**Hand-over note: overhead crane with grab bucket, after the distillery visit**

The customer fits out liquor distilleries and would take about 30 cranes a year. Each hall needs an unmanned overhead travelling crane with a grab bucket. It lifts wet fermented grain out of pits and drops it into hoppers, on all shifts. Mid-priced: reliability counts for more than the last saving, but this is no showpiece.

**The hall**
- Rails P43, head 70 mm, 16.5 m apart, with gauge errors up to 8 mm either way. Rail top is 7.6 m above the floor; the roof leaves 4.0 m above the rail.
- Crane at most 5.5 m long over its buffers and 13.5 t unloaded.
- 380 V three-phase with earth, collected along one runway.
- Steam, acid vapour, up to 40 °C.

**The work**
- 5 t at the hook, grab included. The grab must come off for maintenance lifts.
- Crane class A6, hoist group M5.
- Pits 1.1 m deep, the narrowest 2.0 m wide; hopper rims 4.0 m above the floor. Pits run along some halls and across others.
- 0.7 m³ of grain a bite.
- Grab centre to reach within 1.4 m of one rail and 2.4 m of the rail on the supply side.
- Bridge 70 m/min, trolley 35 m/min, hoist 15 m/min; grab shut within 10 s.
- With a normal bite, the grab may swing no more than 150 mm at its lips when travel stops. Nobody is there to steady it.
- Bridge sag under trolley and full load: at most a thousandth of the span.

**People and product**
- Nothing that touches grain may rust or shed paint.
- Emergency stop from the floor.
- A walkway along the bridge, at least 500 mm clear.

The designer's answer:

**What the pit, the hopper and the roof ask together**

The open grab's lips hang 0.32 m lower than when shut. Emptying over a 4.0 m rim and reaching 1.1 m into a pit therefore takes 4.0 + 0.32 + 1.1 = 5.4 m of lift. I provide 6.0 m. The hook carries 49 kN at most, but a normal lift is about 1.6 t: a 0.7 t grab and 0.9 t of grain.

**Swing decides the layout**

On plain ropes, lips just clear of the floor would hang about 8.7 m below the drum. A ramp of 0.25 m/s² leans a hanging load by 1.5°. That is 0.22 m at the lips, and up to twice that when the ramp ends, so plain ropes fail the 150 mm limit.

A guided column holds the hook instead. One moving tube would be at least 6.4 m long, with 1 m left in its guide at the bottom. Raised, it would stand at least 5.3 m above the rail, where the roof allows 4.0 m. Two moving tubes inside a fixed one share the lift at 3.0 m each, and the highest point is 3.62 m above the rail. A fourth tube would save more height, but adds play and pads that this roof doesn't require.

The column passes down through the trolley, so the bridge needs two girders, here 2.5 m apart.

**Girders sized by sag**

Each box girder is 840 mm deep, with 390 x 9.5 mm flanges and 6.35 mm webs, so I = 1.87 x 10⁹ mm⁴. Trolley, column and load weigh about 7.6 t, or 37 kN a girder. At midspan, PL³/48EI gives 9 mm, against 16.5 mm allowed. The same plates at 600 mm depth would sag 19 mm.

The trolley rail lies midway between the webs. The heavier axle puts about 25 kN on each wheel. Over the 1,085 mm between diaphragms, the 50.8 x 31.75 mm rail would see 25,000 x 1,085 / 4 / 8,535 = 790 MPa. Short bearers at most 250 mm apart bring that to about 180 MPa.

**A column that guides and ropes that lift**

The tubes are 318, 229 and 140 mm square, in S355. Stainless strips run on acetal pads with 0.35 mm of play. At full drop each moving tube keeps about 1.03 m of overlap. With 5 t on the hook, the ramp pushes sideways with 1.25 kN. On a lever of up to 3.6 m this bends the inner tube to about 32 MPa.

Screws set the fixed tube's pads from outside; shims set the others. Tubes can therefore be used as rolled. Two leaf chains make the middle tube travel half as far as the hook. It weighs about 250 kg, so the chain that lifts it carries 1.2 kN, on anchor bolts rated at 9 kN.

Two 11 mm ropes in four falls carry the load. The sheaves are 250 mm at the rope's centre, or 22.7 rope diameters, where the hoist group asks for 20. The drum is 303 mm and keeps about four dead turns at the lowest point. The crosshead rocks about 4.5° each way to even out the ropes.

**The hook and the grab's heading**

A forged DIN 15401 hook no. 2.5 V is rated at 5 t in this group. Its M36 shank sees 49,000 / 817 = 60 MPa. The thrust bearing's static rating is 137 kN, 2.8 times the load. A sprung pin locks the swivel every 45°, which covers pits along and across the hall. The grab comes off once its cable is unplugged and its bail pin drawn. The hook can't be lowered off the pin, because the grab's crown lies 3.5 mm below it.

**Closing the grab without a second hoist**

A rope-closed grab needs another drum on the trolley and more ropes beside the column. A hydraulic one puts a power pack and hoses above food. I choose a 4 kW gearmotor on the grab's head, winding a rope in four falls to the lower beam. Its gearbox still holds oil, behind double lip seals.

The controller cuts out at 12 kN in the rope at the drum, which is about 10 kN at the load cell on its far end. The rope breaks at 69 kN. The lower beam's two sheaves lose about 7% each and the return sheave 2%, so four falls pull 12 x (1 + 0.93 + 0.91 + 0.85) = 44 kN. Over the 635 mm stroke and 55° a shell, that averages about 20 kN at each lip. The beam's weight opens the shells, and toothed segments on the tie rods keep them in step.

Shells, lips, rods and lower beam are 304 stainless, and the pins turn in self-lubricating bronze. The lower beam's sheaves have bushes of it too, because grain may reach them and would rust plain steel roller bearings. A bush bears at most 24,000 / (40 x 38) = 16 MPa. At a friction of 0.15 it takes 2 x 0.15 x 20 / 125 = 5% of the rope's pull, on top of the 2% that every sheave loses. The head is painted S355, since it stays above the grain.

**What each drive has in hand**

- **Bridge:** two 4 kW units at 16:1 give 405 N m a wheel, or 5.8 kN. About 15.3 t rolling at 1% takes 1.5 kN; the rest could accelerate it at 0.28 m/s², and the controller holds it to 0.25 m/s².
- **Trolley:** two 1.1 kW units at 18:1 give 3.2 kN. The 0.25 m/s² ramp and rolling take 2.7 kN.
- **Hoist:** 18.5 kW at 41:1 gives 4.6 kN m at the drum and 59 kN at the hook. Load and moving column need about 53 kN.

**Wheels for a rail that wanders**

Wheels on one rail have a 72 mm groove and guide the bridge. Those on the other have 96 mm, which leaves 13 mm each side of the 70 mm head. With 90 mm, play and a warm bridge would leave only 4 mm for the rails' error of 8 mm, and 96 mm still leaves only 7 mm. At 126 mm over the flanges, the wheels keep 13 mm of flange at the edge, where 120 mm would leave 10 mm. They are 42CrMo4, turned, hardened and ground. Their bearing flanges slide over the outer rings, so fitting force doesn't pass through the rollers.

**Making thirty a year**

This volume doesn't repay casting patterns or press tools. Plate is laser-cut and welded, tube is sawn, and round parts are turned. Girder flanges come in five lengths with bevelled ends for butt welds. The drum's grooved lengths are short sleeves, spigoted into plain tube; its ends are bored in line after welding.

Gearmotors, bearings, hook, ropes, buffers, inverters, sensors and the festoon's track and carriers are bought.

**Power, signals and steam**

Flat cables hang from eight carriers beside one girder. At the trolley's near stop there is 1,902 mm for nine loops, and nine 205 mm pitches take 1,845 mm. A spiral cable follows the column down to the grab.

Inverters and controls sit in two sealed cabinets outside the walkway. The inverters lose about 0.6 kW; the drive cabinet's cooler removes 0.8 kW. A buffer extension on each end carriage reaches past the cabinets. A radio stop from the floor drops the contactor and the inverters' safe torque off, and all brakes close.

**Putting it up and looking after it**

The girders are bolted between the end carriages, eight M20 a joint, with walkway and cabinets already on their girder. The whole bridge is then lifted onto the runway. The trolley follows, then the welded tow arm and, from below, the hold-down lugs. The nested column is lowered through the trolley and bolted down. Hook block, ropes and grab come last.

For service, the fixed tube's pads and the chain tensioners at its ends are reached from outside. A driven wheel's gearmotor comes off before its inner bearing flange.

**Check against the brief**

- **5 t, 16.5 m span, removable grab:** span and grab met as drawn. For 5 t, the hoist pulls 59 kN where 53 kN is needed; the strength of the trolley beams and girder joints isn't shown and must be worked out. Load test to follow.
- **A6 and M5:** the hook's rating and the sheaves' ratio meet M5. For its factor of 4.5 the hoist rope must break at no less than 53 / (4 x 0.98) x 4.5 = 61 kN, which its order doesn't state yet. The whole crane's class is still to be proved by a fatigue sum.
- **Gauge error 8 mm:** missed by 1 mm. Of the 13 mm, the guiding wheels' play takes 1 mm, and the bearings' end float of 0.5 mm on each rail another 1 mm. If the bridge warms by 20 °C and the hall doesn't, it grows by 16,500 x 0.000012 x 20 = 4 mm, which leaves 7 mm for the rails. The floating wheels' groove and rim must grow by 2 mm, and by more for the bridge's own build error. The rim runs only 2 mm from the bearing flanges, so the bearings must move outward with it.
- **Roof 4.0 m:** met in work, 3.62 m. Lowering in the column takes about 5.4 m even when drawn in, so a roof panel must come off at installation. Whether it can is still to be asked of the buyer.
- **Length 5.5 m:** met, 4.97 m.
- **Mass 13.5 t:** about 11 t estimated; to be weighed.
- **Pit depth and hopper rim:** met. Shut lips reach 1.25 m below the floor; open lips clear 4.43 m.
- **2.0 m pit:** met; the open grab is 1.47 x 1.58 m.
- **0.7 m³:** to be tested. The bucket holds 0.45 m³ level, so the grain must heap at about 24°. If it won't, the shells must be larger.
- **Approaches:** met, 1.2 and 2.1 m.
- **Speeds:** met by calculation: 80, 40 and 17 m/min; shut in 8.9 s.
- **Swing 150 mm:** to be tested. The grab still rocks on its pins, with its lips 1.98 m below the upper one. A ramp of 0.25 m/s² gives up to 2 x 1,980 x 0.25 / 9.81 = 101 mm; the column's play and bending come on top, and have yet to be worked out against the 49 mm left. The controller holds the bridge to the same ramp.
- **Sag:** met, 9 mm.
- **Supply:** met, 380 V.
- **Steam, acid and heat:** to be tested.
- **Grain contact:** to be tested. Shells, rods and lower beam are stainless, and the lower beam's sheaves turn on bronze bushes. How fast these wear in wet grain is still unknown and needs a trial. Painted and blackened steel also hangs above the bucket and needs inspection; the buyer hasn't yet been asked whether paint may hang there.
- **Floor stop:** provided; to be tested.
- **Walkway:** met, 565 mm.
- **Cost:** not costed.

Three more weak spots remain. The trolley's driven axle is the lighter one and needs a friction of about 0.1, so wet rails may make it slip: the drive must go to the heavier axle, or the ramp come down. The bail has no tilt stop, and the hook comes within about 1 mm of the grab's crown at 15°; a stop must be added. With the grab's hinge along the girders, both tilt pins are parallel, and a crooked landing in the trolley's direction loads the column; its stress in that case must be calculated before release.

design.py (build123d, millimetres) builds the pieces and their assembly, and ends with product, the parts list, where each made piece names the folder of its shop programs. Part 1 of 6:

FILE: design.py
"""Distillery grab crane: double-girder bridge, trolley with rope hoist, telescopic anti-sway column, stainless motor grab."""

from functools import cache, partial
from itertools import accumulate, pairwise
from math import acos, asin, atan2, ceil, cos, degrees, dist, hypot, pi, prod, radians, sin, sqrt, tan
from types import SimpleNamespace as Sizes

from build123d import *


# Heights are from the lips of the closed grab, which hangs about 3.4 m above the hall's floor.

# ---------------------------------------------------------------- stock
T3, T5, T6, T8, T10, T13, T16, T19, T25 = 3.04, 4.76, 6.35, 7.94, 9.53, 12.7, 15.88, 19.05, 25.4
FOLD_R = {T3: 4, T5: 5}  # inside radius for each thickness
SIDES = (-1, 1)
CLEAR = {5: 5.5, 6: 6.6, 8: 9, 10: 11, 12: 13.5, 16: 17.5, 20: 22}  # ISO 273 clearance holes
HEAD_WAY = 15  # lets the head of an M8 cap screw through the near wall of a tube
PITCH = {5: 0.8, 6: 1, 8: 1.25, 10: 1.5, 12: 1.75, 16: 2, 20: 2.5, 36: 4}
HEXAGON = {6: (10, 4, 5.2), 8: (13, 5.3, 6.8), 10: (16, 6.4, 8.4), 12: (18, 7.5, 10.8), 16: (24, 10, 14.8), 20: (30, 12.5, 18)}  # flats, head, nut
RUNNING, SNUG, SLIP = 0.06, 0.03, 0.4  # off a running pin, off a keyed shaft, round a piece that is welded in
TIGHT, PRESSED, END_FLOAT = 0.02, 0.06, 0.5  # on the seat of a bearing ring that turns (m6, N7), on a bush, behind a bearing's outer ring
SLIDING = 0.02  # round a bearing's outer ring that stands still (H7)
EDGE_BREAK = 0.5  # ground at 45 degrees on cut edges that a hand meets


def hollow(w, h, wall):
    return {"type": "box", "w": w, "h": h, "wall": wall, "r": 2 * wall}


def flat(w, h):
    return {"type": "rect", "w": w, "h": h}


def pipe(d, wall):
    return {"type": "tube", "d": d, "wall": wall}


def bar(d):
    return {"type": "round", "d": d}


def corners(x, y):
    return [(i * x, j * y) for i in SIDES for j in SIDES]


def polar(r, angle, centre=(0, 0)):
    return centre[0] + r * cos(radians(angle)), centre[1] + r * sin(radians(angle))


def turned_by(points, angle):
    return [polar(hypot(x, y), degrees(atan2(y, x)) + angle) for x, y in points]


def shifted(points, dx, dy=0):
    return [(x + dx, y + dy) for x, y in points]


TUBE_38, TUBE_51 = hollow(38.1, 38.1, 3), hollow(50.8, 50.8, 3)

# ---------------------------------------------------------------- runway
SPAN = 16500
RAIL_Z, RUNWAY_L, RUNWAY_X, RUNWAY_STOP_L, REFLECTOR_H = 4190, 12500, 250, 300, 490
CONDUCTOR_Y, CONDUCTOR_Z, CONDUCTOR_LEVELS = SPAN / 2 - 120, 4152, (-42, -14, 14, 42)

# ---------------------------------------------------------------- gearmotors; stages are wheel and pinion pitch radii and face width, from the output
CASE_WALL, GEAR_GAP, FOOT_T, PILOT_L, PILOT_PLAY = 12, 4, 20, 6, 0.1
BRIDGE_DRIVE = Sizes(name="Bridge", kw=4, rpm=1450, kg=78, stages=[(72, 18, 45), (112, 28, 45)], lift=24, pilot=0, shaft=40, key=(12, 3.3), keyed=(40, 170), reach=180,
                     feet=[(-140, 0), (140, 0)], bolt=(16, 60), d=210, lantern=20, barrel=290, cowl=210, box=(130, 70, 0, 30), side=1)
TROLLEY_DRIVE = Sizes(name="Trolley", kw=1.1, rpm=1430, kg=32, stages=[(52, 13, 28), (72, 16, 28)], lift=21, pilot=0, shaft=25, key=(8, 3.3), keyed=(35, 125), reach=135,
                      feet=[(-50, -95), (50, -95)], bolt=(12, 55), d=164, lantern=16, barrel=210, cowl=170, box=(105, 55, 0, 30), side=1)
HOIST_DRIVE = Sizes(name="Hoist", kw=18.5, rpm=1470, kg=320, stages=[(127, 35, 56), (96, 30, 56), (77, 22, 56)], lift=12, pilot=140, shaft=70, key=(20, 4.9), keyed=(41, 175), reach=177,
                    feet=corners(165, 70), bolt=(16, 50), d=360, lantern=260, barrel=500, cowl=370, box=(190, 60, 25, 30), side=-1)
GRAB_DRIVE = Sizes(name="Grab", kw=4, rpm=1430, kg=105, stages=[(81, 20, 64), (56, 15, 34), (42, 11, 22)], lift=10, pilot=110, shaft=60, key=(18, 4.4), keyed=(33, 126), reach=128,
                   feet=corners(116, 45), bolt=(16, 45), d=190, lantern=16, barrel=220, cowl=125, box=(80, 26, 90, 140), side=-1)
MOTOR_EYE, BRAKE_BOX = (530, 180, 36, 8), (70, 45)  # of the hoist motor: place along it, angle, ring and wire radius; width and height

# ---------------------------------------------------------------- end carriages and trolley trucks; heights are from the axle
# The wheels on one rail guide; those on the other have a wider, floating groove that takes up the error of the gauge.
CARRIAGE = Sizes(name="Carriage", tread=280, flange=320, rim=126, groove=72, floating=96, shoulder=78, seat=65, bearing=(65, 120, 38), width=240, overhang=5, base=3550, cheek=175,
                 low=-110, belly=-90, high=230, cover=200, lid=14, spigot=140, pcd=172, bolt=(12, 30), end=T16, drive=BRIDGE_DRIVE, driven=-1, lean=0)
TRUCK = Sizes(name="Truck", tread=160, flange=190, rim=90, groove=63, floating=71, shoulder=55, seat=47, bearing=(45, 85, 28), width=184, overhang=0, base=2300, cheek=125,
              low=-80, belly=-60, high=105, cover=150, lid=12, spigot=100, pcd=126, bolt=(10, 25), end=T13, drive=TROLLEY_DRIVE, driven=1, lean=90)
CARRIAGE_X, AXLE_Z = -160, RAIL_Z + CARRIAGE.tread / 2
BUFFER_D, BUFFER_L, BUFFER_UP, BUFFER_PLATE, BUFFER_BASE, BUFFER_HOLES = 160, 185, 90, 200, 8, corners(80, 80)
EXTENSION, EXTENSION_L, TROLLEY_BUFFER_L = hollow(139.7, 139.7, T6), 660, 90
PAD_W, PAD_H, JOINT_Z = 500, 300, AXLE_Z + 72
JOINT_HOLES = [(i * 215, z) for i in SIDES for z in (-114, -38, 38, 114)]
SENSOR_HOLES, SENSOR_BASE, LASER_X, BRIDGE_SWITCH_UP, TROLLEY_SWITCH_UP = [(-35, 0), (35, 0)], 6, 1560, 215, 80
SENSOR_H, ENCODER_L = 26, 65
GUARD_W, GUARD_H, GUARD_Z, GUARD_POST, GUARD_POST_X, GUARD_POST_L = 1440, 290, 3805, hollow(76.2, 38.1, 3), 230, 765
GUARD_ARM_L, GUARD_ARMS, GUARD_CLEAT_L = 260, (-60, 205), 65  # the frame hangs 380 from the rail, clear of the runway beam
COLLECTOR_X, COLLECTOR_Y, COLLECTOR_POST_L = -1640, (SPAN - CARRIAGE.width - TUBE_38["w"]) / 2 - GUARD_CLEAT_L, 465

# ---------------------------------------------------------------- girders; the camber is left out
GAUGE, GIRDER_Z, GIRDER_H, GIRDER_W, BOX_W = 2500, 4070, 840, 390, 340
GIRDER_TOP, GIRDER_MID, WEB_H = GIRDER_Z + GIRDER_H, GIRDER_Z + GIRDER_H / 2, GIRDER_H - 2 * T10
GIRDER_L = SPAN - CARRIAGE.width - 2 * (T25 + T19)
FLANGE_L, WEB_L = GIRDER_L / 5, 3900  # five plates a length, to suit the laser's table
END_WEB_L = (GIRDER_L - 3 * WEB_L) / 2
BAY, FIRST_BAY = 2170, -6370
STATIONS = [FIRST_BAY + k * BAY for k in range(7)]
DIAPHRAGMS = [FIRST_BAY + k * BAY / 2 for k in range(-1, 13)]
TROLLEY_RAIL, TROLLEY_RAIL_L, STOP_H, STOP_RIB = flat(50.8, 31.75), 5320, 220, 85
SPLICE_BEVEL, SPLICE_LAND, RAIL_BEARER_H, RAIL_BEARER_PITCH = 60, 2, 200, 250

# ---------------------------------------------------------------- walkway, cage, cabinets
DECK_Z, DECK_X, DECK_W, DECK_END, TOE_H = 4430, -1812, 575, 7780, 100
NEAR_PANEL_L, FAR_PANEL_L = DECK_END + STATIONS[0], DECK_END - STATIONS[-1]
BRACKET_X, BRACKET_L, BRACKET_H, BRACKET_TIP = -(GAUGE + BOX_W) / 2, 760, 190, 85
CABINET_BRACKET_L, PLINTH_W, PLINTH_H = 1180, 495, 110  # the cabinets stand outside the deck, and their doors swing over its toe boards
POST_OUT, END_POST_OUT, RAILING_H, KNEE_RAIL, RAIL_OVER = 738, 140, 1060, hollow(31.75, 31.75, 2), 70
HANDRAIL_L, SHORT_RAIL_L = (DECK_END - STATIONS[1] + 2 * RAIL_OVER) / 3, NEAR_PANEL_L + RAIL_OVER
POST_FOOT, POST_BOLTS = (70, 2 * BRACKET_TIP), [(0, -22), (0, -64)]
LADDER_W, LADDER_H, LADDER_WALL, RUNG, RUNGS_A_BAY = 100, 60, 2, (25, 12), 7
END_RAILS, SWITCH_BOX, SWITCH_X = (RAILING_H / 2 + 50, RAILING_H - 25), (250, 350, 160), -1740
HATCH, HATCH_OFF, HATCH_LAP = (480, 560), 205, 25
LAMP_OUT, LAMP_DOWN, LAMP_HOLES, LAMP_D, LAMP_DROP = 670, 45, [(-18, 0), (18, 0)], 300, 440
CAGE_X, CAGE_W, CAGE_H, CAGE_L = -1930, 650, 1710, FAR_PANEL_L - T13
CAGE_RUNGS, CAGE_RAILS, CAGE_BAR = (280, 520, 760, 1000, 1240, 1480), (280, 640, 1000, 1660), hollow(31.75, 31.75, 2)
CAGE_FLOOR_L = CAGE_L + 2 * (FOLD_R[T3] + T3)
DISPLAY, DISPLAY_UP = (650, 235, 70), 880
CABINET_W, CABINET_H, CABINET_D, CABINET_LIP, CABINET_X, CABINET_APART = 800, 1000, 280, 40, -2580, 560
PLINTH_X, PLINTH_TOP = DECK_X - (DECK_W + PLINTH_W) / 2, DECK_Z + PLINTH_H
CABINET_Y, CABINET_FEET, CABLE_SLOT = STATIONS[0] + BAY / 2, corners(CABINET_W / 2 + 27, 70), (540, 70)
LIP_HOLES = [(i * (CABINET_W - CABINET_LIP) / 2, y) for i in SIDES for y in (-450, -150, 150, 450)]
DOOR_HOLES, CABINET_MOUTH = LIP_HOLES + corners(125, (CABINET_H - CABINET_LIP) / 2), (CABINET_W - 2 * CABINET_LIP, CABINET_H - 2 * CABINET_LIP, 8)
PANEL_HOLES, BATTEN, STOP_BUTTON = corners(320, 420), flat(31.75, 19.05), (0, 380)
HINGE_D, HINGE_L, HINGE_OUT, HINGE_YS, PULL_AT, ISOLATOR_BOSS = 16, 50, 9, (-300, 300), (320, 0), 20
GASKET_T, WELD_NUT_D, WELD_NUT_H, SEAL_T = 7, 16, 5, 3  # the cover comes down on the weld nuts, which squeezes the foam by 29%
PANEL_FACE, COVER_BACK = T3 + BATTEN["h"] + T6, CABINET_D + T3 + WELD_NUT_H
EARTH_BAR, EARTH_BAR_AT = (60, 30, 25), (-300, -360)
DEVICE_EAR, DEVICE_BASE = 12, 3
DEVICES = {  # cabinet, place, size, kg, what is bought
    "Hoist inverter": (0, (-215, 150), (220, 400, 210), 14, "vector inverter 380 V 22 kW 45 A with brake output and safe torque off"),
    "Bridge inverter": (0, (0, 100), (160, 300, 190), 6, "vector inverter 380 V 11 kW 25 A with brake output and safe torque off"),
    "Trolley inverter": (0, (150, 60), (100, 220, 170), 2.5, "vector inverter 380 V 3 kW 7 A with brake output and safe torque off"),
    "Grab inverter": (0, (270, 60), (100, 220, 170), 2.5, "vector inverter 380 V 5.5 kW 13 A with brake output and safe torque off"),
    "Inverter fuses": (0, (-20, -250), (500, 110, 100), 3, "four three-pole fuse switches 380 V, gR 80, 40, 16 and 25 A, on a rail"),
    "Branch breakers": (1, (275, -80), (110, 90, 75), 0.8, "three two-pole circuit breakers 380 V 6 A on a rail"),
    "Main breaker": (1, (-80, 240), (105, 165, 100), 2, "moulded-case circuit breaker and isolator switch 380 V 100 A with shaft for a door handle"),
    "Main contactor": (1, (-240, 240), (90, 165, 130), 1.6, "contactor 380 V 95 A with 24 V coil"),
    "Power supply": (1, (70, 240), (70, 165, 120), 1, "power supply 380 V to 24 V 10 A"),
    "Safety relay": (1, (-240, -80), (45, 110, 115), 0.3, "two-channel safety relay 24 V"),
    "Controller": (1, (-40, -80), (260, 110, 80), 1.2, "safety PLC 24 V with encoder, fieldbus and relay modules and signal terminals"),
    "Load amplifier": (1, (160, -80), (50, 110, 100), 0.3, "three-channel load cell amplifier 24 V"),
    "Radio": (1, (220, 240), (60, 165, 100), 0.6, "industrial wireless client 24 V"),
}
RESISTOR, RESISTOR_LEAD_X, GLAND_D, GLAND_L = (200, 520, 260), -215, 20, 15
SMALL_RESISTOR, SMALL_RESISTOR_X, SMALL_RESISTOR_LEAD, ALARM_AT = (80, 160, 200), 340, 40, (960, -55)
COOLER, COOLER_DUCT_D, COOLER_DUCTS = (230, 760, 230), 150, (-260, 260)

# ---------------------------------------------------------------- festoon and position scale
TRACK_X, TRACK, TRACK_L, TRACK_ARM_L, TRACK_ARM_OUT, SADDLE_D, SADDLE_DOWN = 1620, 40, 16100, 270, 30, 114.3, 150
TRACK_ARMS = [-DECK_END, *STATIONS, DECK_END]
SADDLE, SADDLE_Z, TRACK_NUT = pipe(SADDLE_D, T6), GIRDER_TOP - SADDLE_DOWN, 10
LOOP, FESTOON_Y, CARRIERS, LOOP_SAG = 1120, -7930, 8, 640  # each loop holds 1.9 m of cable for 1.8 m at full travel
FLAT_CABLES, STACK_W = (10, 7, 8, 7), 60  # thicknesses from the top of their stack (hoist, trolley, grab, signals), and its width
STACK_H = sum(FLAT_CABLES)
CARRIER_L, CARRIER_BUFFER_D, CARRIER_BUFFER_DOWN = 205, 10, 53  # over the buffers, which keep the parked loops open
STACK_CLAMP, STACK_BOLTS, STACK_PLAY = (96, 20, STACK_H + 10), [(s * 40, 0) for s in SIDES], 2  # on the tow saddle
FESTOON_BOX, FESTOON_BOX_Y, FESTOON_BOX_PLATE = (150, 250, 120), -SPAN / 2 + 105, (140, 300)  # on the near carriage
SCALE_X, SCALE_Z, SCALE_D, SCALE_ENDS, SCALE_ARMS = 705, 4290, 22, (-7450, 6700), (0, 2, 4, 5, 6)
SCALE_BRACKET, SCALE_BRACKET_L, SCALE_TAB = flat(25.4, 50.8), 215, 35
SCALE_BOLTS = (882, 912)

# ---------------------------------------------------------------- trolley; y is from the column's axis
TROLLEY_Y, TRUCK_Y = 1200, 450
TRUCK_Z = GIRDER_TOP + TROLLEY_RAIL["h"] + TRUCK.tread / 2
BEAM_Z, BEAM_H, BEAM_L = TRUCK_Z + TRUCK.high + T10, 200, GAUGE + TRUCK.width - 20
MAIN_Y, MAIN_W, REAR_Y, REAR_W, BEAM_WEB = 50, 800, 1385, 670, T13
BEAM_TOP, BEAM_MID, BEAM_WEB_H = BEAM_Z + BEAM_H, BEAM_Z + BEAM_H / 2, BEAM_H - 2 * T6
WELL, WINDOW, WINDOW_X, SPIRAL_X, SPIRAL_D, SPIRAL_TURNS = 405, (220, 480), -445, -610, 70, 135
SPIRAL_TUBE, SPIRAL_TUBE_L, GRIP_THREAD, GRIP_HOLE = pipe(88.9, 3), 550, (25, 1.5), 25.5
SEAT_W, SEAT_HOLES = 540, corners(235, 235) + [polar(235, a) for a in range(0, 360, 90)]
LUG_X, LUG_BOLTS = 1000, (-40, 40)
TOW_Y, TOW_X, TOW_ARM_L, TOW_SADDLE_L = REAR_Y - REAR_W / 2 - TUBE_51["w"] / 2, TRACK_X + 90, 620, 120
TOW_SADDLE_X = TOW_X - (TUBE_51["w"] + TOW_SADDLE_L) / 2
TOW_POST_L = BEAM_MID + TUBE_51["w"] / 2 - SADDLE_Z + SADDLE_D / 2 + 10
READER_BAR, READER_Y, READER_X = flat(25.4, 38.1), -300, SCALE_X - 64
READER_ARM_L = BEAM_Z - SCALE_Z + 60
ANCHOR_Y, ANCHOR_Z, ANCHOR_T, ANCHOR_L, GRAB_ANCHOR_L = MAIN_Y + MAIN_W / 2 + 50, BEAM_Z + 60, 20, 340, 180
ROPE_CLIP_DOWN, ROPE_TAIL_L, ROPE_TAIL_LEAN = 100, 170, 15
ANCHOR_PIN_D, ANCHOR_GAP = 25, ANCHOR_T + 2
TROLLEY_BOX, TROLLEY_BOX_X, GRAB_BOX, GRAB_BOX_Z = (400, 300, 160), 700, (150, 150, 130), 1520
PLUG, SOCKET_H = (40, 60), 15  # of the grab's lead

# ---------------------------------------------------------------- hoist
DRUM_Y, DRUM_Z, DRUM_D, ROPE_D, HOIST_LEAN = -620, 5320, 303, 11, 8
DRUM_TUBE, DRUM_END, HUB_D, HUB_L, HUB_X, SPIGOT_L = pipe(292.1, 12.7), 1110, 110, 140, 1010, 15
SPIGOT_D = DRUM_TUBE["d"] - 2 * DRUM_TUBE["wall"] - 4  # it only backs the weld, and enters any tube as rolled
DRUM_FLANGE, DRUM_PILOT, DRUM_BOLTS = (280, 16), 180, [polar(125, a) for a in range(0, 360, 60)]  # the coupling's flange
SLEEVE_X, SLEEVE_L, SLEEVE_D, SLEEVE_BORE = 400, 320, 301, 254
END_TUBE_L = DRUM_END - T25 - SLEEVE_X - SLEEVE_L / 2
GROOVE_PITCH, GROOVE_DEPTH, GROOVE_R = 13, 4.5, 6.35  # DIN 15061 for 11 mm rope, with the radius of a stock ball mill for its 6
ROPE_X, ROPE_TURNS, CLAMP_ANGLES, CLAMP_SQUEEZE, CLAMP_T = 305, 16, (60, 120), 0.8, 13
CLAMP_X, CLAMP_SEAT = ROPE_X + (ROPE_TURNS - 2) * GROOVE_PITCH, (DRUM_D + ROPE_D) / 2 - CLAMP_SQUEEZE
STAND_X, STAND_W, STAND_UP, STAND_RIB = 1180, 400, 165, (120, 65)
STAND_FACE = STAND_X + T19 / 2
SPACER_OVER, SPACER_WAY = 22, 26  # a drum's spacer and the hole round it, over the shaft's diameter
ROPE_GUARD, ROPE_GUARD_L, ROPE_GUARD_AT = bar(25.4), 220, (-95, 45)
ROPE_GUARD_X = CLAMP_X - 15 - ROPE_GUARD_L / 2  # it ends short of the clamps' bolts

# ---------------------------------------------------------------- column
FIXED, MIDDLE, INNER = hollow(317.5, 317.5, T8), hollow(228.6, 228.6, T6), hollow(139.7, 139.7, T6)
FIXED_Z, FIXED_L, MIDDLE_Z, INNER_Z, MOVING_L, FOOT_L = 3690, 3280, 2955, 2230, 4095, 620
STAGE_UP, STAGE_DOWN = 670, 2330
COLLAR_W, COLLAR_H, SMALL_COLLAR_W, RIM_W, GUSSET_H = 395, 170, 303, 345, 110
COLLARS = (FIXED_Z + COLLAR_H / 2, 4635)
STRIP, STRIP_L, OUTER_LANE, INNER_LANE = flat(31.75, 6.35), 3965, 97, 49
PAD, PAD_PLAY, PAD_BOLTS, CARRIER_W, PAD_FLOOR = (40, 100), 0.35, (-20, 20), 90, 15.5
PUCK_BORE, PUCK_L, COVER_BOLTS, ADJUSTER = 50, 48, [(0, -42), (0, 42)], (12, 25)  # the fixed tube's pads
PAD_LEAD_IN, PAD_COUNTERBORE, WASHER, SHIM_T, KEY_WAY = 2, 19, (6.4, 18, 1.6), 1.52, 12
LOW_PAD_Z, TOP_PAD_Z = MIDDLE_Z + 65, INNER_Z + MOVING_L - PAD[1] / 2
STOP_BAR, STOP_L, STOP_BOLTS, STOP_LUG_L = flat(50.8, 25.4), 150, (100, 130), 80
OUTER_STOP_Z, INNER_STOP_Z = MIDDLE_Z + T19 + STAGE_UP, INNER_Z + STAGE_UP
PLUG_Z, PLUG_D = 3440, 76
SYNC_D, SYNC_R, SYNC_X, PULLEY_D, PULLEY_BEARING, PULLEY_GROOVE = 7, 31, 20, 70, (12, 37, 12), 9.4  # leaf chain AL322
PULLEY_PIN, PULLEY_W = PULLEY_BEARING[::2]
FORK, FORK_L, FORK_TAIL, FORK_PIN, FORK_SLOT, FORK_BOLTS = flat(38.1, 31.75), 135, 65, 115, 14.2, (15, 45)
SYNC_Y, LOW_FORK_Z, FORK_WINDOW = MIDDLE["w"] / 2 + T13 - FORK["h"] / 2, 3290, (52, 104)
WINDOW_R, FORK_ROOT, FORK_WINDOW_Z = 8, FORK_PIN - PULLEY_D / 2 - 1, LOW_FORK_Z + FORK_TAIL + FORK_WINDOW[1] / 2 - 8
SYNC_ANCHOR, SYNC_ANCHOR_L, PIN_LOCK, PIN_LOCK_X, TENSIONER = flat(25.4, 25.4), 50, (5, 12), 13, (-45, 45, 75)
CHAIN_LUG_H, CHAIN_LUG_GAP, CHAIN_LUG_NOSE, CHAIN_LUG_FOOT = 25, 10, 14, (11, 30)  # from the tube's end and from the bolt

# ---------------------------------------------------------------- hook block, for 5 t in hoist group 2m (ISO M5) on a crane of class A6
FOOT_W, FOOT_HOLES = 240, corners(100, 100)
EQUALISER_Z, TRUNNION_Z, BAIL_Z = 2125, 1980, 1797
CROSSHEAD, CROSSHEAD_L, CHEEK_W, CHEEK_GAP = hollow(139.7, 114.3, T10), 640, 165, 142.7
HANGER_Z, CROSSHEAD_TOP = INNER_Z - 2 * T19, EQUALISER_Z + CROSSHEAD["h"] / 2
SHEAVE_X, SHEAVE_Z, SHEAVE_D, SHEAVE_OD, SHEAVE_W, SHEAVE_BEARING, SHEAVE_CHEEK_R = 280, 2324, 250, 272, 34, (40, 68, 38), 137
KEEPER, KEEPER_BAR, KEEPER_R, SHIM_RING_T = pipe(15.875, 2), bar(12.7), 147, 1
KEEPERS = [polar(KEEPER_R, a) for a in (90, 210, 330)]
PIN_D, BIG_PIN_D, PIN_HEAD, CAP_BOLT, LOCK_WASHER = 40, 50, 8, (12, 25), (13, 19.5, 2)
TRUNNION_D, TRUNNION_FLAT, TRUNNION_SEAT, THRUST_BEARING, HOOK_NUT = 80, 24, 139, (40, 60, 13), (70, 32)
SHANK_D, HOOK_SEAT, HOOK_T, HOOK_BACK, HOOK_BELLY = 36, 63, 53, 67, 58  # DIN 15401 no. 2.5
THRUST_RECESS_D, THRUST_RECESS, CROWN_GAP = THRUST_BEARING[1] + PILOT_PLAY, 3, 3.5
HANGER_W, SHEAVE_GAP, END_PLAY = CHEEK_GAP + 2 * T19, SHEAVE_BEARING[2] + 1.5, 1.5
TRUNNION_HEAD, TRUNNION_L, HOOK_NUT_Z = 86, HANGER_W + 2 * END_PLAY, TRUNNION_Z + TRUNNION_FLAT - THRUST_RECESS + THRUST_BEARING[2]
INDEX_D, INDEX_R, INDEX_HOLES, LOCK_D, LOCK_PIN, LOCK_STROKE, LOCK_BORE, LOCK_THREAD_L = 136, 54, 8, 20, 12, 12, 22, 30  # the swivel's lock
INDEX_GAP, INDEX_SCREW, INDEX_SCREW_UP = 1, (5, 25), 7
TILT, TILT_ARM, TILT_STOP, TILT_STOP_R = 15, (50, 12, 80), bar(25.4), 75  # the arm's hub radius, half width and length
BASKET_X, BASKET_R, BASKET_H, BASKET_FLARE, BASKET_LEAN, BASKET_BEND, BASKET_WIRE, BASKET_BARS = -560, 105, 325, 125, 27, 30, 9.525, 10
BASKET_ARM, BASKET_ARM_L, BASKET_ARM_Z, BASKET_RINGS, CABLE_EYE_X = hollow(101.6, 50.8, 3), 340, 2148, (40, 180, 315), -400
BASKET_TIP = polar(BASKET_FLARE, 90 - BASKET_LEAN, polar(BASKET_BEND, 180 - BASKET_LEAN, (BASKET_BEND, BASKET_H)))
BASKET_RIM, CABLE_EYE_DROP, CABLE_EYE_D, BASKET_OUTLET = polar(BASKET_WIRE / 2, 90 - BASKET_LEAN, BASKET_TIP), 30, 24, (0, 70)

# ---------------------------------------------------------------- grab; x runs along the hinge, shell outlines are from the hinge
GRAB_YAW, HEAD_Z, HINGE_Z, OPENING = -45, 1250, 740, 55
END_BEAM, END_BEAM_X, END_BEAM_L, HEAD_PIN_Y, STUB_COLLAR = hollow(101.6, 127, T6), 450, 540, 215, 5
LONG_BEAM, LONG_BEAM_Y = hollow(76.2, 76.2, T6), 173
HEAD_DECK = HEAD_Z - END_BEAM["h"] / 2 + LONG_BEAM["h"]
HEAD_GAP, CROSS_BAR_Z, CROSS_BAR_H, CROSS_BAR_X = 2 * LONG_BEAM_Y - LONG_BEAM["w"], HEAD_DECK - LONG_BEAM["h"] / 2, 66, 184
WINCH_Z, WINCH_W, WINCH_UP, WINCH_Y, WINCH_D, WINCH_BARREL, FALLS = 1360, 280, 150, 164, 220, (32, 133), 4
WINCH_OD, WINCH_LEAD, WINCH_TURNS = WINCH_D - ROPE_D + 2 * GROOVE_DEPTH, 3 * GROOVE_PITCH, 6
ROPE_TAIL_R, ROPE_TAIL_Y, ROPE_STOP, DRUM_SCREW, DRUM_SCREW_Y = 70, WINCH_LEAD + WINCH_TURNS * GROOVE_PITCH, (22, 30), (10, 16), 65
RETURN_Y, RETURN_Z, DEAD_END_AT, LOWER_SHEAVE_Y = -5, 1354, (-36, 1178), (SHEAVE_BEARING[2] + SHIM_RING_T) / 2
RETURN_FACE, SHEAVE_OFF = RETURN_Y - SHEAVE_GAP / 2 - STUB_COLLAR, SHEAVE_GAP + END_PLAY  # the sheave slides off its stub, then drops out between the cross bars
HEAD_HANGER_X, HEAD_HANGER_UP, CROWN_W, CROWN_TOP, BAIL_GAP, BAIL_Y = 100, 67, 140, BAIL_Z - BIG_PIN_D / 2 - HOOK_BELLY - CROWN_GAP, 70, 20  # the bail is over the grab's centre of mass
GRAB_SWITCH, STRIKER, STRIKER_X, STRIKER_L = (-22, -84), bar(15.875), 418, 270
ROD_PIN, EYE_R, EYE_L, ROD_TUBE, ROD_FOOT_X, ROD_BUSH, HUB_BUSH, SHEAVE_BUSH = (610, -320), 42, 115, pipe(60.325, T5), 680, (40, 50, 20), (50, 60, 50), (40, 50, 38)
ROD_HEAD_X = END_BEAM_X + END_BEAM["w"] / 2 + STUB_COLLAR + END_PLAY + T19 / 2
ROD_L = hypot(ROD_PIN[0] - HEAD_PIN_Y, HEAD_Z - HINGE_Z - ROD_PIN[1])
ROD_LEAN = degrees(asin((ROD_PIN[0] - HEAD_PIN_Y) / ROD_L))
ROD_RUN = ROD_L - 2 * (EYE_L + T6)
ROD_SPLAY = degrees(atan2(ROD_FOOT_X - ROD_HEAD_X, ROD_RUN))
ROD_TUBE_L, FORK_W = ROD_RUN / cos(radians(ROD_SPLAY)), T19 + 2 * (END_PLAY + T13)
MODULE, BACKLASH = 10, 1
LIP, LIP_SLOPE, LIP_W, LIP_BEVEL, LIP_LAND = (0.8, -740), 8, 85, 30, 5
SKIN_L, SKIN_R, SKIN_ARC, SKIN_FLATS = 1420, 750, 45, (15, 70)
SKIN_START = polar(LIP_W, LIP_SLOPE, LIP)
SKIN_CENTRE = polar(SKIN_R, LIP_SLOPE + 90, polar(SKIN_FLATS[0], LIP_SLOPE, SKIN_START))
RIM = polar(SKIN_FLATS[1], LIP_SLOPE + SKIN_ARC, polar(SKIN_R, LIP_SLOPE + SKIN_ARC - 90, SKIN_CENTRE))
INNER_RIM = polar(T5, LIP_SLOPE + SKIN_ARC + 90, RIM)
SHOULDER, ELBOW, EAR_R, NOTCH_R = (290, 60), (410, -160), 105, 125
BOSS_D, BOSS_L, BOSS_SPIGOT, BOSS_NECK = 190, 30, 90, T16 + 4.8
RIM_BAR, RIM_BAR_L, SEAM_BAR, SEAM_BAR_L, KNOB_D, KNOB_AT = bar(22.225), 1300, bar(31.75), 230, 90, (50, -517)
CHANNEL, CHANNEL_UP, LOWER_SHEAVE_UP, HINGE_ROOT, DRAIN_D = {"type": "channel", "w": 177.8, "h": 63.5, "wall": T8}, 40, 160, 130, 10
PEG, PEG_L, PEG_AT, PEG_PLAY = bar(31.75), 60, polar(150, -75), 2  # the shells' pegs hold the lower beam upright
AXLE_L = SHEAVE_GAP + 2 * T13
CHANNEL_GAP = AXLE_L + 2 * LOWER_SHEAVE_Y
LOWER_BEAM_END = SKIN_L / 2 - T16 - BOSS_L - END_PLAY
HINGE_WASHER_D, HINGE_END = 150, SKIN_L / 2 + T5 + T6 + T16 + BOSS_L + END_PLAY + T16
HINGE_PIN_L = HINGE_END - LOWER_BEAM_END + HINGE_ROOT

S355, S235, C45, ALLOY, STAINLESS, ACETAL = "structural steel S355", "mild steel S235", "steel C45", "alloy steel 42CrMo4", "stainless steel 304", "acetal (POM)"
YELLOW, BLACK, RED, GREY, BRIGHT, DARK = "#f5b301 paint", "#1d1f26 paint", "#d8402f paint", "light grey paint", "stainless steel", "blackened steel"


# ================================================================ the parts list
PIECES, MAKERS = {}, {}


def enter(name, make, words):
    make = cache(make)
    make.piece = name
    PIECES[name], MAKERS[name] = words, make
    return make


def title(make):
    return make.__name__.removeprefix("make_").replace("_", " ").capitalize()


def made(material, finish):
    return lambda make: enter(title(make), make, {"folder": make.__name__.removeprefix("make_"), "material": material, "finish": finish})


def sold_as(what, finish, kg, **words):
    return {"bought": what, "finish": finish, "grams": round(kg * 1000), **words}


def bought(what, finish, kg, **words):
    return lambda make: enter(title(make), make, sold_as(what, finish, kg, **words))


def thread(d, start, end, male=False, pitch=None):
    return {"male": male, "d": d, "pitch": pitch or PITCH[d], "from": list(start), "to": list(end)}


# ================================================================ sketches and features
X, Y, Z = Vector(1, 0, 0), Vector(0, 1, 0), Vector(0, 0, 1)
CUT = Mode.SUBTRACT
ON_BASE = (Align.CENTER, Align.CENTER, Align.MIN)


def at(x=0, y=0, z=0, way=Z, across=None):
    """A place whose z points along way; lying down, its y points up."""
    if across is None:
        across = X if abs(way.Z) > 0.999 else Z.cross(way)
    return Plane((x, y, z), across, way).location


def outline(*nodes):
    """A sketch drawn anticlockwise through corners (x, y) and round circles (x, y, r); a negative r is a hollow."""
    nodes = [(*n, 0)[:3] for n in nodes]
    runs = []
    for a, b in zip(nodes, nodes[1:] + nodes[:1]):
        normal = degrees(atan2(b[1] - a[1], b[0] - a[0]) + asin((a[2] - b[2]) / dist(a[:2], b[:2]))) - 90
        runs.append((polar(a[2], normal, a), polar(b[2], normal, b), normal, b))
    with BuildSketch() as sketch:
        with BuildLine():
            for (start, end, normal, node), following in zip(runs, runs[1:] + runs[:1]):
                Line(start, end)
                if node[2]:
                    turn = (following[2] - normal) % 360 - (360 if node[2] < 0 else 0)
                    ThreePointArc(end, polar(node[2], normal + turn / 2, node), following[0])
        make_face()
    return sketch.sketch


def oblong(w, h, r=0, window=None):
    with BuildSketch() as sketch:
        RectangleRounded(w, h, r) if r else Rectangle(w, h)
        if window:
            RectangleRounded(*window, mode=CUT)
    return sketch.sketch


def disc(d, bore=0):
    with BuildSketch() as sketch:
        Circle(d / 2)
        if bore:
            Circle(bore / 2, mode=CUT)
    return sketch.sketch


def stock(s):
    """The sketch of a stock section."""
    if s["type"] == "box":
        return oblong(s["w"], s["h"], s["r"], (s["w"] - 2 * s["wall"], s["h"] - 2 * s["wall"], s["r"] - s["wall"]))
    if s["type"] == "channel":
        w, h, t = s["w"] / 2, s["h"], s["wall"]
        return outline((-w, 0), (w, 0), (w, h), (w - t, h), (w - t, t), (t - w, t), (t - w, h), (-w, h))
    if s["type"] == "rect":
        return oblong(s["w"], s["h"])
    return disc(s["d"], s["d"] - 2 * s["wall"] if "wall" in s else 0)


def half_section(*nodes, edge=1):
    """The sketch (radius, z) of a round piece, with its square outer corners chamfered as lead-ins."""
    broken = []
    for a, b, c in zip(nodes[-1:] + nodes[:-1], nodes, nodes[1:] + nodes[:1]):
        before, after = Vector(b[:2]) - Vector(a[:2]), Vector(c[:2]) - Vector(b[:2])
        square = len(a) == len(b) == len(c) == 2 and before.normalized().cross(after.normalized()).Z > 0.999
        if edge and square and b[0] > 0 and min(before.length, after.length) > 2 * edge:
            broken += [tuple(Vector(b) - before.normalized() * edge)[:2], tuple(Vector(b) + after.normalized() * edge)[:2]]
        else:
            broken.append(b)
    return outline(*broken).moved(Plane.XZ.location)


def holes(d, points):
    with Locations(*points):
        Hole(d / 2)


def rod(d, start, way, length, mode=Mode.ADD):
    with Locations(at(*start, way)):
        Cylinder(d / 2, length, align=ON_BASE, mode=mode)


def pointed_rod(d, point, way, length, mode=Mode.ADD):
    """It begins in the 118 degree point of a drill."""
    cone = d / 2 / tan(radians(59))
    with Locations(at(*point, way)):
        Cone(0, d / 2, cone, align=ON_BASE, mode=mode)
    rod(d, Vector(point) + way * cone, way, length - cone, mode)


def block(x0, x1, y0, y1, z0, z1, mode=Mode.ADD):
    with Locations(((x0 + x1) / 2, (y0 + y1) / 2, (z0 + z1) / 2)):
        Box(abs(x1 - x0), abs(y1 - y0), abs(z1 - z0), mode=mode)


def layer(sketch, z0, z1, mode=Mode.ADD, place=Location()):
    extrude(sketch.moved(place * Pos(0, 0, z0)), amount=z1 - z0, dir=Plane(place).z_dir, mode=mode)


def blind_thread(d, start, way, depth):
    """A tapped hole, drilled three pitches deeper and ending in the drill's point."""
    core, drilled = d - PITCH[d], depth + 3 * PITCH[d]
    rod(d, start, way, depth, CUT)
    rod(core, start, way, drilled, CUT)
    with Locations(at(*(Vector(start) + way * drilled), way)):
        Cone(core / 2, 0, core / 2 / tan(radians(59)), align=ON_BASE, mode=CUT)


def break_edges(piece, *more):
    """Chamfers the edges of the piece's upper and lower face."""
    chamfer([*piece.faces().filter_by(Plane.XY).edges(), *more], EDGE_BREAK)


def plate(t, sketch, *drilled):
    """A plate about z = 0, with rows of holes (diameter, places)."""
    with BuildPart() as piece:
        layer(sketch, -t / 2, t / 2)
        for d, points in drilled:
            holes(d, points)
    return piece.part


def dressed_plate(t, sketch, *drilled):
    """A plate with its cut edges broken on both faces."""
    with BuildPart() as piece:
        layer(sketch, -t / 2, t / 2)
        break_edges(piece)
        for d, points in drilled:
            holes(d, points)
    return piece.part


def sawn(section, length, *drilled):
    """A length of stock about z = 0, with holes (diameter, start, way, depth)."""
    with BuildPart() as piece:
        layer(stock(section), -length / 2, length / 2)
        for d, start, way, depth in drilled:
            rod(d, start, way, depth, CUT)
    return piece.part


def dressed_tube(section, length, *drilled):
    """A sawn tube with its ends broken inside and outside."""
    with BuildPart() as piece:
        add(sawn(section, length, *drilled))
        break_edges(piece)
    return piece.part


def screw_way(tube, z, way):
    """Holes for a cap screw that goes in along way and bears on the far wall of a square tube."""
    return (HEAD_WAY, (0, 0, z), -way, tube["w"]), (CLEAR[8], (0, 0, z), way, tube["w"])


def turned(*nodes, edge=1, drilled=()):
    with BuildPart() as piece:
        revolve(half_section(*nodes, edge=edge), Axis.Z)
        for d, points in drilled:
            holes(d, points)
    return piece.part


def ring(bore, d, length, edge=0.5):
    return turned((bore / 2, 0), (d / 2, 0), (d / 2, length), (bore / 2, length), edge=edge)


def trough(w, h, t, lip=0):
    """The section of sheet folded up at both sides, with lips turned in if it has any."""
    tall = h if lip else 2 * h
    with BuildSketch() as sketch:
        with Locations((0, tall / 2)):
            RectangleRounded(w, tall, FOLD_R[t] + t)
            RectangleRounded(w - 2 * t, tall - 2 * t, FOLD_R[t], mode=CUT)
        with Locations((0, h if lip else 2 * h)):
            Rectangle(w - 2 * lip if lip else 2 * w, h if lip else 2 * h, mode=CUT)
    return sketch.sketch


def dressed_trough(length, w, h, t):
    """A folded panel with the cut edges of its flanges and its ends broken."""
    with BuildPart() as piece:
        layer(trough(w, h, t), -length / 2, length / 2)
        break_edges(piece, *piece.edges().filter_by(Axis.Z).group_by(Axis.Y)[-1])
    return piece.part


def gusset(w, h, toe=15):
    return outline((0, 0), (w, 0), (w, toe), (toe, h), (0, h))


def tube_frame(t, w, tube, *drilled):
    """A square plate that slips over a column tube. Its window is 1% wider than the tube, with eight pips that are dressed to the tube as rolled."""
    window = round(1.01 * tube["w"]) + 1
    with BuildSketch() as opening:
        RectangleRounded(window, window, tube["wall"])
        with PolarLocations((tube["w"] + SLIP) / 2 + 3, 4), GridLocations(0, tube["w"] / 2, 1, 2):
            Rectangle(6, 25, mode=CUT)
    with BuildPart() as piece:
        add(dressed_plate(t, oblong(w, w, 12), *drilled))
        layer(opening.sketch, -t, t, CUT)
    return piece.part


def headed_pin(d, length, head_d):
    """A pin that runs from its head at z = 0 to a tapped end for the cap."""
    with BuildPart() as piece:
        r, head = (d - RUNNING) / 2, head_d / 2
        revolve(half_section((0, -PIN_HEAD), (head, -PIN_HEAD), (head, 0), (r, 0), (r, length), (0, length)), Axis.Z)
        blind_thread(CAP_BOLT[0], (0, 0, length), -Z, CAP_BOLT[1])
    return piece.part


def stub_pin(d, root, length):
    """A pin that is welded in up to its collar at z = 0, with a tapped end for the cap."""
    with BuildPart() as piece:
        r, seat, end = (d - RUNNING) / 2, (d - SLIP) / 2, STUB_COLLAR + length
        revolve(half_section((0, -root), (seat, -root), (seat, 0), (d / 2 + 9, 0), (d / 2 + 9, STUB_COLLAR), (r, STUB_COLLAR), (r, end), (0, end)), Axis.Z)
        blind_thread(CAP_BOLT[0], (0, 0, end), -Z, CAP_BOLT[1])
    return piece.part


# ================================================================ standard parts
def hexagon(flats):
    return outline(*[polar(flats / sqrt(3), a) for a in range(0, 360, 60)])


def make_bolt(d, length):
    with BuildPart() as piece:
        layer(hexagon(HEXAGON[d][0]), 0, HEXAGON[d][1])
        rod(d, (0, 0, 0), -Z, length)
    return piece.part


def make_nut(d):
    with BuildPart() as piece:
        layer(hexagon(HEXAGON[d][0]), 0, HEXAGON[d][2])
        Hole(d / 2)
    return piece.part


def make_lock_nut(d):
    with BuildPart() as piece:
        layer(hexagon(HEXAGON[d][0]), 0, HEXAGON[d][2])
        rod(1.5 * d, (0, 0, HEXAGON[d][2]), Z, 0.3 * d)
        Hole(d / 2)
    return piece.part


def make_cap_screw(d, length):
    with BuildPart() as piece:
        rod(HEXAGON[d][0], (0, 0, 0), Z, d)
        rod(d, (0, 0, 0), -Z, length)
        layer(hexagon(round(0.8 * d)), 0.45 * d, d, CUT)
    return piece.part


def make_set_screw(d, length):
    with BuildPart() as piece:
        rod(d, (0, 0, 0), -Z, length)
        layer(hexagon(d / 2), -0.6 * d, 0, CUT)
    return piece.part


@cache
def set_screw(d, length):
    return enter(f"Set screw M{d}x{length}", partial(make_set_screw, d, length), {"bought": f"ISO4026 M{d}x{length}"})


@cache
def bolt(d, length):
    return enter(f"Bolt M{d}x{length}", partial(make_bolt, d, length), {"bought": f"ISO4017 M{d}x{length}"})


@cache
def cap_screw(d, length):
    return enter(f"Cap screw M{d}x{length}", partial(make_cap_screw, d, length), {"bought": f"ISO4762 M{d}x{length}"})


@cache
def nut(d):
    return enter(f"Nut M{d}", partial(make_nut, d), {"bought": f"ISO4032 M{d}"})


def bearing(name, what, size, kg):
    """The inner and the outer ring of a radial bearing."""
    bore, d, width = size
    race = (bore + d) / 2
    return (enter(f"{name} inner ring", partial(ring, bore, race - 0.1, width), sold_as(what, "steel", 0.45 * kg)),
            enter(f"{name} outer ring", partial(ring, race, d, width), sold_as(what, "steel", 0.55 * kg)))


def spherical_bearing(name, what, size, kg):
    """Its rings don't come apart: the rollers lie in the outer ring's hollow raceway."""
    bore, r, width = size[0] / 2, size[1] / 2, size[2]
    seal, crest = (bore + r) / 2, (bore + 3 * r) / 4
    raceway = [(seal, 0), (seal, 0.15 * width), (crest, 0.15 * width), (crest, 0.85 * width), (seal, 0.85 * width), (seal, width)]
    rollers = [(x - RUNNING, z + e * RUNNING) for (x, z), e in zip(raceway, (0, 1, 1, -1, -1, 0))]
    return (enter(f"{name} inner ring", partial(turned, (bore, 0), *rollers, (bore, width), edge=0.5), sold_as(what, "steel", 0.45 * kg)),
            enter(f"{name} outer ring", partial(turned, (r, 0), (r, width), *raceway[::-1], edge=0.5), sold_as(what, "steel", 0.55 * kg)))


# Screws are grade 8.8 or better, and go in with medium-strength thread locker unless a lock nut or washer holds them.
washer = enter("Large washer M6", partial(ring, *WASHER, edge=0), sold_as("large washer 6.4 x 18 x 1.6 to ISO 7093", "zinc steel", 0.003))
lock_nut = enter("Lock nut M10", partial(make_lock_nut, 10), {"bought": "ISO7040 M10"})
lock_washer = enter("Lock washer M12", partial(ring, *LOCK_WASHER, edge=0), sold_as("stainless wedge-lock washer pair 13 x 19.5 x 2", BRIGHT, 0.002))
cap_bolt = enter("Stainless bolt M12x25", partial(make_bolt, *CAP_BOLT), {"bought": "ISO4017 M12x25", "material": STAINLESS, "finish": BRIGHT})
CARRIAGE.rings = spherical_bearing("Large bearing", "sealed spherical roller bearing BS2-2213-2RS, 65 x 120 x 38", CARRIAGE.bearing, 1.6)
TRUCK.rings = spherical_bearing("Small bearing", "sealed spherical roller bearing BS2-2209-2RS, 45 x 85 x 28", TRUCK.bearing, 0.66)
SHEAVE_RINGS = bearing("Sheave bearing", "sealed double-row roller bearing SL04 5008 PP, 40 x 68 x 38", SHEAVE_BEARING, 0.55)
PULLEY_RINGS = bearing("Pulley bearing", "sealed ball bearing 6301-2RS, 12 x 37 x 12", PULLEY_BEARING, 0.06)
sheave_shim = enter("Sheave shim", partial(ring, PIN_D, 50, SHIM_RING_T, edge=0), sold_as("shim washer DIN 988, 40 x 50 x 1", BRIGHT, 0.006))
pulley_shim = enter("Pulley shim", partial(ring, PULLEY_PIN + 0.1, 18, SHIM_RING_T, edge=0), sold_as("shim washer DIN 988, 12 x 18 x 1", BRIGHT, 0.001))


# ================================================================ gearmotors: z = 0 is the face they are bolted to, the gears are plain pitch discs
def shaft_places(g):
    return [0, *accumulate(wheel + pinion + 1 for wheel, pinion, _ in g.stages)]


def gear_level(g, stage):
    return g.lift + CASE_WALL + GEAR_GAP / 2 + sum(face + GEAR_GAP for _, _, face in g.stages[:stage])


def case_top(g):
    return gear_level(g, len(g.stages)) - GEAR_GAP / 2 + CASE_WALL


def motor_place(g):
    return at(0, shaft_places(g)[-1], case_top(g) if g.side > 0 else g.lift, Z * g.side, X * g.side)


def journal(g, stage):
    return round(1.5 * g.stages[stage][1])


def ratio(g):
    return prod(wheel / pinion for wheel, pinion, _ in g.stages)


def output_torque(g):
    """N m, with 2% lost in each stage."""
    return 9550 * g.kw / g.rpm * ratio(g) * 0.98 ** len(g.stages)


def make_gear_case(g):
    ys, top = shaft_places(g), case_top(g)
    rooms = [wheel + 3 for wheel, _, _ in g.stages] + [0.4 * g.d - CASE_WALL]
    with BuildPart() as piece:
        for k in range(len(g.stages)):
            layer(outline((0, ys[k], rooms[k] + CASE_WALL), (0, ys[k + 1], rooms[k + 1] + CASE_WALL)), g.lift, top)
        for foot in g.feet:
            layer(outline((0, 0, 2.5 * g.bolt[0]), (*foot, 1.25 * g.bolt[0])), g.lift, g.lift + FOOT_T)
            rod(2.3 * g.bolt[0], (*foot, 0), Z, g.lift)
        if g.pilot:
            layer(disc(g.pilot - PILOT_PLAY, g.shaft + SPACER_WAY), -PILOT_L, g.lift)
        for k in range(len(g.stages)):
            layer(outline((0, ys[k], rooms[k]), (0, ys[k + 1], rooms[k + 1])), g.lift + CASE_WALL, top - CASE_WALL, CUT)
            rod(journal(g, k) + 0.1, (0, ys[k + 1], g.lift + 3), Z, top - g.lift - 6, CUT)
        rod(g.shaft + 0.1, (0, 0, g.lift), Z, CASE_WALL, CUT)
        rod(journal(g, -1) + 0.1, tuple(motor_place(g).position), -Z * g.side, CASE_WALL, CUT)
        holes(CLEAR[g.bolt[0]], g.feet)
    return piece.part

def make_output_shaft(g):
    """With its DIN 6885 key."""
    with BuildPart() as piece:
        rod(g.shaft - SNUG, (0, 0, -g.reach), Z, g.reach + gear_level(g, 0))
        for s in SIDES:
            rod(g.shaft + 12, (0, 0, g.lift + (CASE_WALL + s * (CASE_WALL + RUNNING)) / 2), Z * s, GEAR_GAP)
        rod(2 * g.stages[0][0], (0, 0, gear_level(g, 0)), Z, g.stages[0][2])
        block(0, g.shaft / 2 + g.key[1] - 0.3, -g.key[0] / 2, g.key[0] / 2, -g.keyed[0], -g.keyed[1])
    return piece.part


def make_layshaft(g, k):
    with BuildPart() as piece:
        rod(journal(g, k - 1), (0, 0, g.lift + 3.2), Z, case_top(g) - g.lift - 6.4)
        rod(2 * g.stages[k - 1][1], (0, 0, gear_level(g, k - 1)), Z, g.stages[k - 1][2])
        rod(2 * g.stages[k][0], (0, 0, gear_level(g, k)), Z, g.stages[k][2])
    return piece.part


def terminal_box_place(g):
    width, _, angle, back = g.box
    return Rot(0, 0, angle) * at(0, 0, g.lantern + g.barrel - back - width / 2, Y)


def make_stator(g):
    """Finned frame with flange, end shields and a terminal box with a screwed lid; z = 0 on the gear case."""
    box, width, top = terminal_box_place(g), g.box[0], g.d / 2 + g.box[1]
    with BuildPart() as piece:
        rod(0.8 * g.d, (0, 0, 0), Z, 14)
        rod(0.7 * g.d, (0, 0, 0), Z, g.lantern)
        with BuildSketch(Plane.XY.offset(g.lantern)):
            Circle(0.41 * g.d)
            with PolarLocations(0.43 * g.d, 20, 9):
                Rectangle(0.08 * g.d, 0.02 * g.d)
        extrude(amount=g.barrel)
        layer(oblong(width, width, 10), 0.3 * g.d, top - g.box[1] / 2, place=box)
        layer(oblong(0.7 * width, 0.7 * width, 6), 0.3 * g.d, top, place=box)
        for screw in corners(0.42 * width, 0.42 * width):
            layer(disc(0.07 * width), 0.3 * g.d, top - g.box[1] / 2 + 4, place=box * Pos(screw))
        if g is HOIST_DRIVE:  # the motor's own flange with its bolts, and its lifting eye
            along, angle, eye, wire = MOTOR_EYE
            rod(0.97 * g.d, (0, 0, g.lantern - 36), Z, 36)
            for k in range(8):
                layer(hexagon(HEXAGON[16][0]), g.lantern - 46, g.lantern, place=Pos(polar(0.42 * g.d, 45 * k + 22.5)))
            rod(4 * wire, (0, 0, along), Vector(polar(1, angle)), 0.49 * g.d)
            with Locations(Rot(0, 0, angle) * at(0.48 * g.d + eye, 0, along, Y)):
                Torus(eye, wire)
        rod(0.46 * g.d + 1, (0, 0, g.lantern + 25), Z, g.barrel - 50, CUT)
        Hole(journal(g, -1) / 2 + 0.05)
    return piece.part


def make_rotor(g):
    """Pinion, cage, brake disc and fan on one shaft."""
    end, face = g.lantern + g.barrel, g.stages[-1][2]
    pinion = (gear_level(g, len(g.stages) - 1) + face / 2 - motor_place(g).position.Z) * g.side - face / 2
    with BuildPart() as piece:
        rod(journal(g, -1), (0, 0, pinion), Z, end + 0.9 * g.cowl - pinion)
        rod(2 * g.stages[-1][1], (0, 0, pinion), Z, face)
        rod(0.46 * g.d, (0, 0, g.lantern + 25.2), Z, g.barrel - 50.4)
        rod(0.56 * g.d, (0, 0, end + 0.5), Z, 12)
        with BuildSketch(Plane.XY.offset(end + 0.75 * g.cowl)):
            Circle(0.12 * g.d)
            with PolarLocations(0.25 * g.d, 7):
                Rectangle(0.32 * g.d, 4)
        extrude(amount=0.15 * g.cowl)
    return piece.part


def make_brake(g):
    bore, room, r, top = journal(g, -1) / 2 + 2, 0.28 * g.d + 2, 0.36 * g.d, 0.45 * g.cowl
    return turned((room, 0), (r, 0), (r, top), (bore, top), (bore, 13), (room, 13), edge=0)


def make_motor_encoder(g):
    return ring(journal(g, -1) + 0.2, 80, 0.22 * g.cowl)


def make_fan_cowl(g):
    r = g.d / 2
    with BuildPart() as piece:
        revolve(half_section((0.8 * r, 0), (r, 0), (r - 22, g.cowl - 22, 22), (0, g.cowl), (0, g.cowl - 2), (r - 22, g.cowl - 22, -20), (r - 2, 2), (0.8 * r, 2), edge=0), Axis.Z)
        for angle in range(0, 360, 45):
            layer(outline((*polar(0.25 * r, angle), 0.05 * r), (*polar(0.58 * r, angle), 0.17 * r)), g.cowl - 3, g.cowl, CUT)
        if g is HOIST_DRIVE:  # the box of the brake's and the encoder's terminals
            layer(oblong(BRAKE_BOX[0], BRAKE_BOX[0], 6), r - 6, r + BRAKE_BOX[1], place=Rot(0, 0, g.box[2]) * at(0, 0, g.cowl - 25 - BRAKE_BOX[0] / 2, Y))
    return piece.part


def gearmotor(g):
    """Enters the parts of one bought gearmotor."""
    what = f"helical gearbox {ratio(g):.0f}:1 with brake motor 380 V {g.kw} kW, encoder and double lip seals"

    def part(name, make, finish, share, *more):
        return enter(f"{g.name} {name}", partial(make, g, *more), sold_as(what, finish, share * g.kg))

    lays, paint = (0.045, 0.015) if len(g.stages) > 2 else (0.06,), "#6a7280 paint" if g is GRAB_DRIVE else BLACK
    return Sizes(case=part("gear case", make_gear_case, BLACK, 0.26), output=part("output shaft", make_output_shaft, "steel", 0.11),
                 lays=[part(f"layshaft {'AB'[k - 1]}", make_layshaft, "steel", share, k) for k, share in enumerate(lays, 1)],
                 stator=part("motor stator", make_stator, paint, 0.36), rotor=part("motor rotor", make_rotor, "steel", 0.13),
                 brake=part("brake", make_brake, "zinc steel", 0.06), encoder=part("motor encoder", make_motor_encoder, "aluminium", 0.005),
                 cowl=part("fan cowl", make_fan_cowl, paint, 0.015))


for drive in (BRIDGE_DRIVE, TROLLEY_DRIVE, HOIST_DRIVE, GRAB_DRIVE):
    drive.parts = gearmotor(drive)


# ================================================================ runway
@bought("crane rail P43, 12.5 m", "steel", 558)
def make_runway_rail():
    half = [(57, -140), (57, -129), (7, -113), (7, -42), (35, -33), (22, -13, 13)]
    return plate(RUNWAY_L, outline(*half, *[(-n[0], *n[1:]) for n in half[::-1]]))


@bought("clamp-on buffer stop for rail P43, with reflector board", YELLOW, 25)
def make_runway_stop():
    with BuildPart() as piece:
        layer(gusset(RUNWAY_STOP_L, 330, 30), -10, 10)
        block(0, 16, 130, 330, -90, 90)
        block(12, 16, 330, REFLECTOR_H, -90, 90)
        block(0, RUNWAY_STOP_L, -30, 16, -50, 50)
        block(0, RUNWAY_STOP_L, -30, 0, -35, 35, CUT)
    return piece.part


@bought("insulated conductor line 380 V 200 A, three phases and earth, with hangers", "#e8452c plastic", 42)
def make_conductor_line():
    with BuildPart() as piece:
        for z in CONDUCTOR_LEVELS:
            block(-RUNWAY_L / 2, RUNWAY_L / 2, 0, 20, z - 12, z + 12)
            block(-RUNWAY_L / 2, RUNWAY_L / 2, 0, 8, z - 4, z + 4, CUT)
        for k in range(-2, 3):
            block(2900 * k - 25, 2900 * k + 25, 20, 32, -60, 60)
    return piece.part


@bought("four-pole sprung current collector 380 V 100 A with post clip", "black plastic", 3.2)
def make_current_collector():
    post = TUBE_38["w"]
    reach = CONDUCTOR_Y + 8 - COLLECTOR_Y
    with BuildPart() as piece:
        layer(oblong(post + 20, post + 20, 4, (post, post, TUBE_38["r"])), -56, 56)
        for z in CONDUCTOR_LEVELS:
            block(post / 2 + 5, 110, 12, 26, z - 7, z + 7)
            block(60, 130, 20, reach, z - 3, z + 3)
    return piece.part


# ================================================================ end carriages and trolley trucks: x along the rail, y up, z along the axle
def bolt_circle(w):
    return [polar(w.pcd / 2, 45 + 90 * k) for k in range(4)]


def spigot_depth(w):
    return w.width / 2 - w.seat


def box_top(w, *sensors):
    return dressed_plate(T10, oblong(w.base + 2 * w.cheek, w.width + 2 * w.overhang), *[(6, shifted(SENSOR_HOLES, x)) for x in sensors])


def wheel_cheek(w, *feet):
    side = outline((-w.cheek, w.belly), (20 - w.cheek, w.low), (w.cheek - 20, w.low), (w.cheek, w.belly), (w.cheek, w.high), (-w.cheek, w.high))
    return plate(T16, side, (w.spigot, [(0, 0)]), (w.bolt[0], bolt_circle(w)), *feet)


def box_end(w, *drilled):
    half = w.width / 2 + w.overhang
    return dressed_plate(w.end, outline((-half, w.belly), (half, w.belly), (half, w.high + T10), (-half, w.high + T10)), *drilled)


def wheel(w, groove):
    """Double-flanged, with a bearing journal on each end of its hub and a DIN 6885 keyway."""
    end, seat = w.seat + w.bearing[2], (w.bearing[0] + TIGHT) / 2
    half = [(w.drive.shaft / 2, end), (seat, end), (seat, w.seat), (w.shoulder / 2, w.seat), (w.shoulder / 2, w.rim / 2), (w.flange / 2, w.rim / 2),
            (w.flange / 2, groove / 2 + 2), (w.tread / 2 + 5, groove / 2 - 5, -5)]
    with BuildPart() as piece:
        revolve(half_section(*[(n[0], -n[1], *n[2:]) for n in half], *half[::-1]), Axis.Z)
        keyway(w.drive, -end, end)
    return piece.part


def keyway(g, z0, z1):
    block(0, g.shaft / 2 + g.key[1], -g.key[0] / 2, g.key[0] / 2, z0, z1, CUT)


def bearing_flange(w, *drilled):
    """It slides over the greased outer ring, so no fitting force passes through the rollers. With two tapped holes for the screws that jack it out."""
    seat, pilot, deep, mouth = (w.bearing[1] + SLIDING) / 2, (w.spigot - 0.1) / 2, -spigot_depth(w), w.drive.shaft / 2 + 5
    with BuildPart() as piece:
        revolve(half_section((seat, deep), (pilot, deep), (pilot, 0), (w.cover / 2, 0), (w.cover / 2, w.lid), (mouth, w.lid), (mouth, 0), (seat - 6, 0),
                             (seat - 6, deep + w.bearing[2] + END_FLOAT), (seat, deep + w.bearing[2] + END_FLOAT)), Axis.Z)
        for d, points in ((CLEAR[w.bolt[0]], bolt_circle(w)), (w.bolt[0], [(s * w.pcd / 2, 0) for s in SIDES]), *drilled):
            holes(d, points)
    return piece.part


@made(S355, YELLOW)
def make_carriage_top():
    return box_top(CARRIAGE, LASER_X)


@made(S355, YELLOW)
def make_carriage_web():
    return dressed_plate(T8, oblong(CARRIAGE.base - 2 * CARRIAGE.cheek, CARRIAGE.high - CARRIAGE.belly))


@made(S355, YELLOW)
def make_carriage_bottom():
    return plate(T10, oblong(CARRIAGE.base - 2 * CARRIAGE.cheek, CARRIAGE.width - 2 * T8))


@made(S355, YELLOW)
def make_carriage_bulkhead():
    return diaphragm(CARRIAGE.width - 2 * T8, CARRIAGE.high - CARRIAGE.belly - T10, 15)


@made(S355, YELLOW)
def make_carriage_cheek():
    return wheel_cheek(CARRIAGE)


@made(S355, YELLOW)
def make_carriage_drive_cheek():
    return wheel_cheek(CARRIAGE, (BRIDGE_DRIVE.bolt[0], BRIDGE_DRIVE.feet))


@made(S355, YELLOW)
def make_carriage_buffer_end():
    return box_end(CARRIAGE, (12, shifted(BUFFER_HOLES, 0, BUFFER_UP)), (6, shifted(SENSOR_HOLES, 0, BRIDGE_SWITCH_UP)))
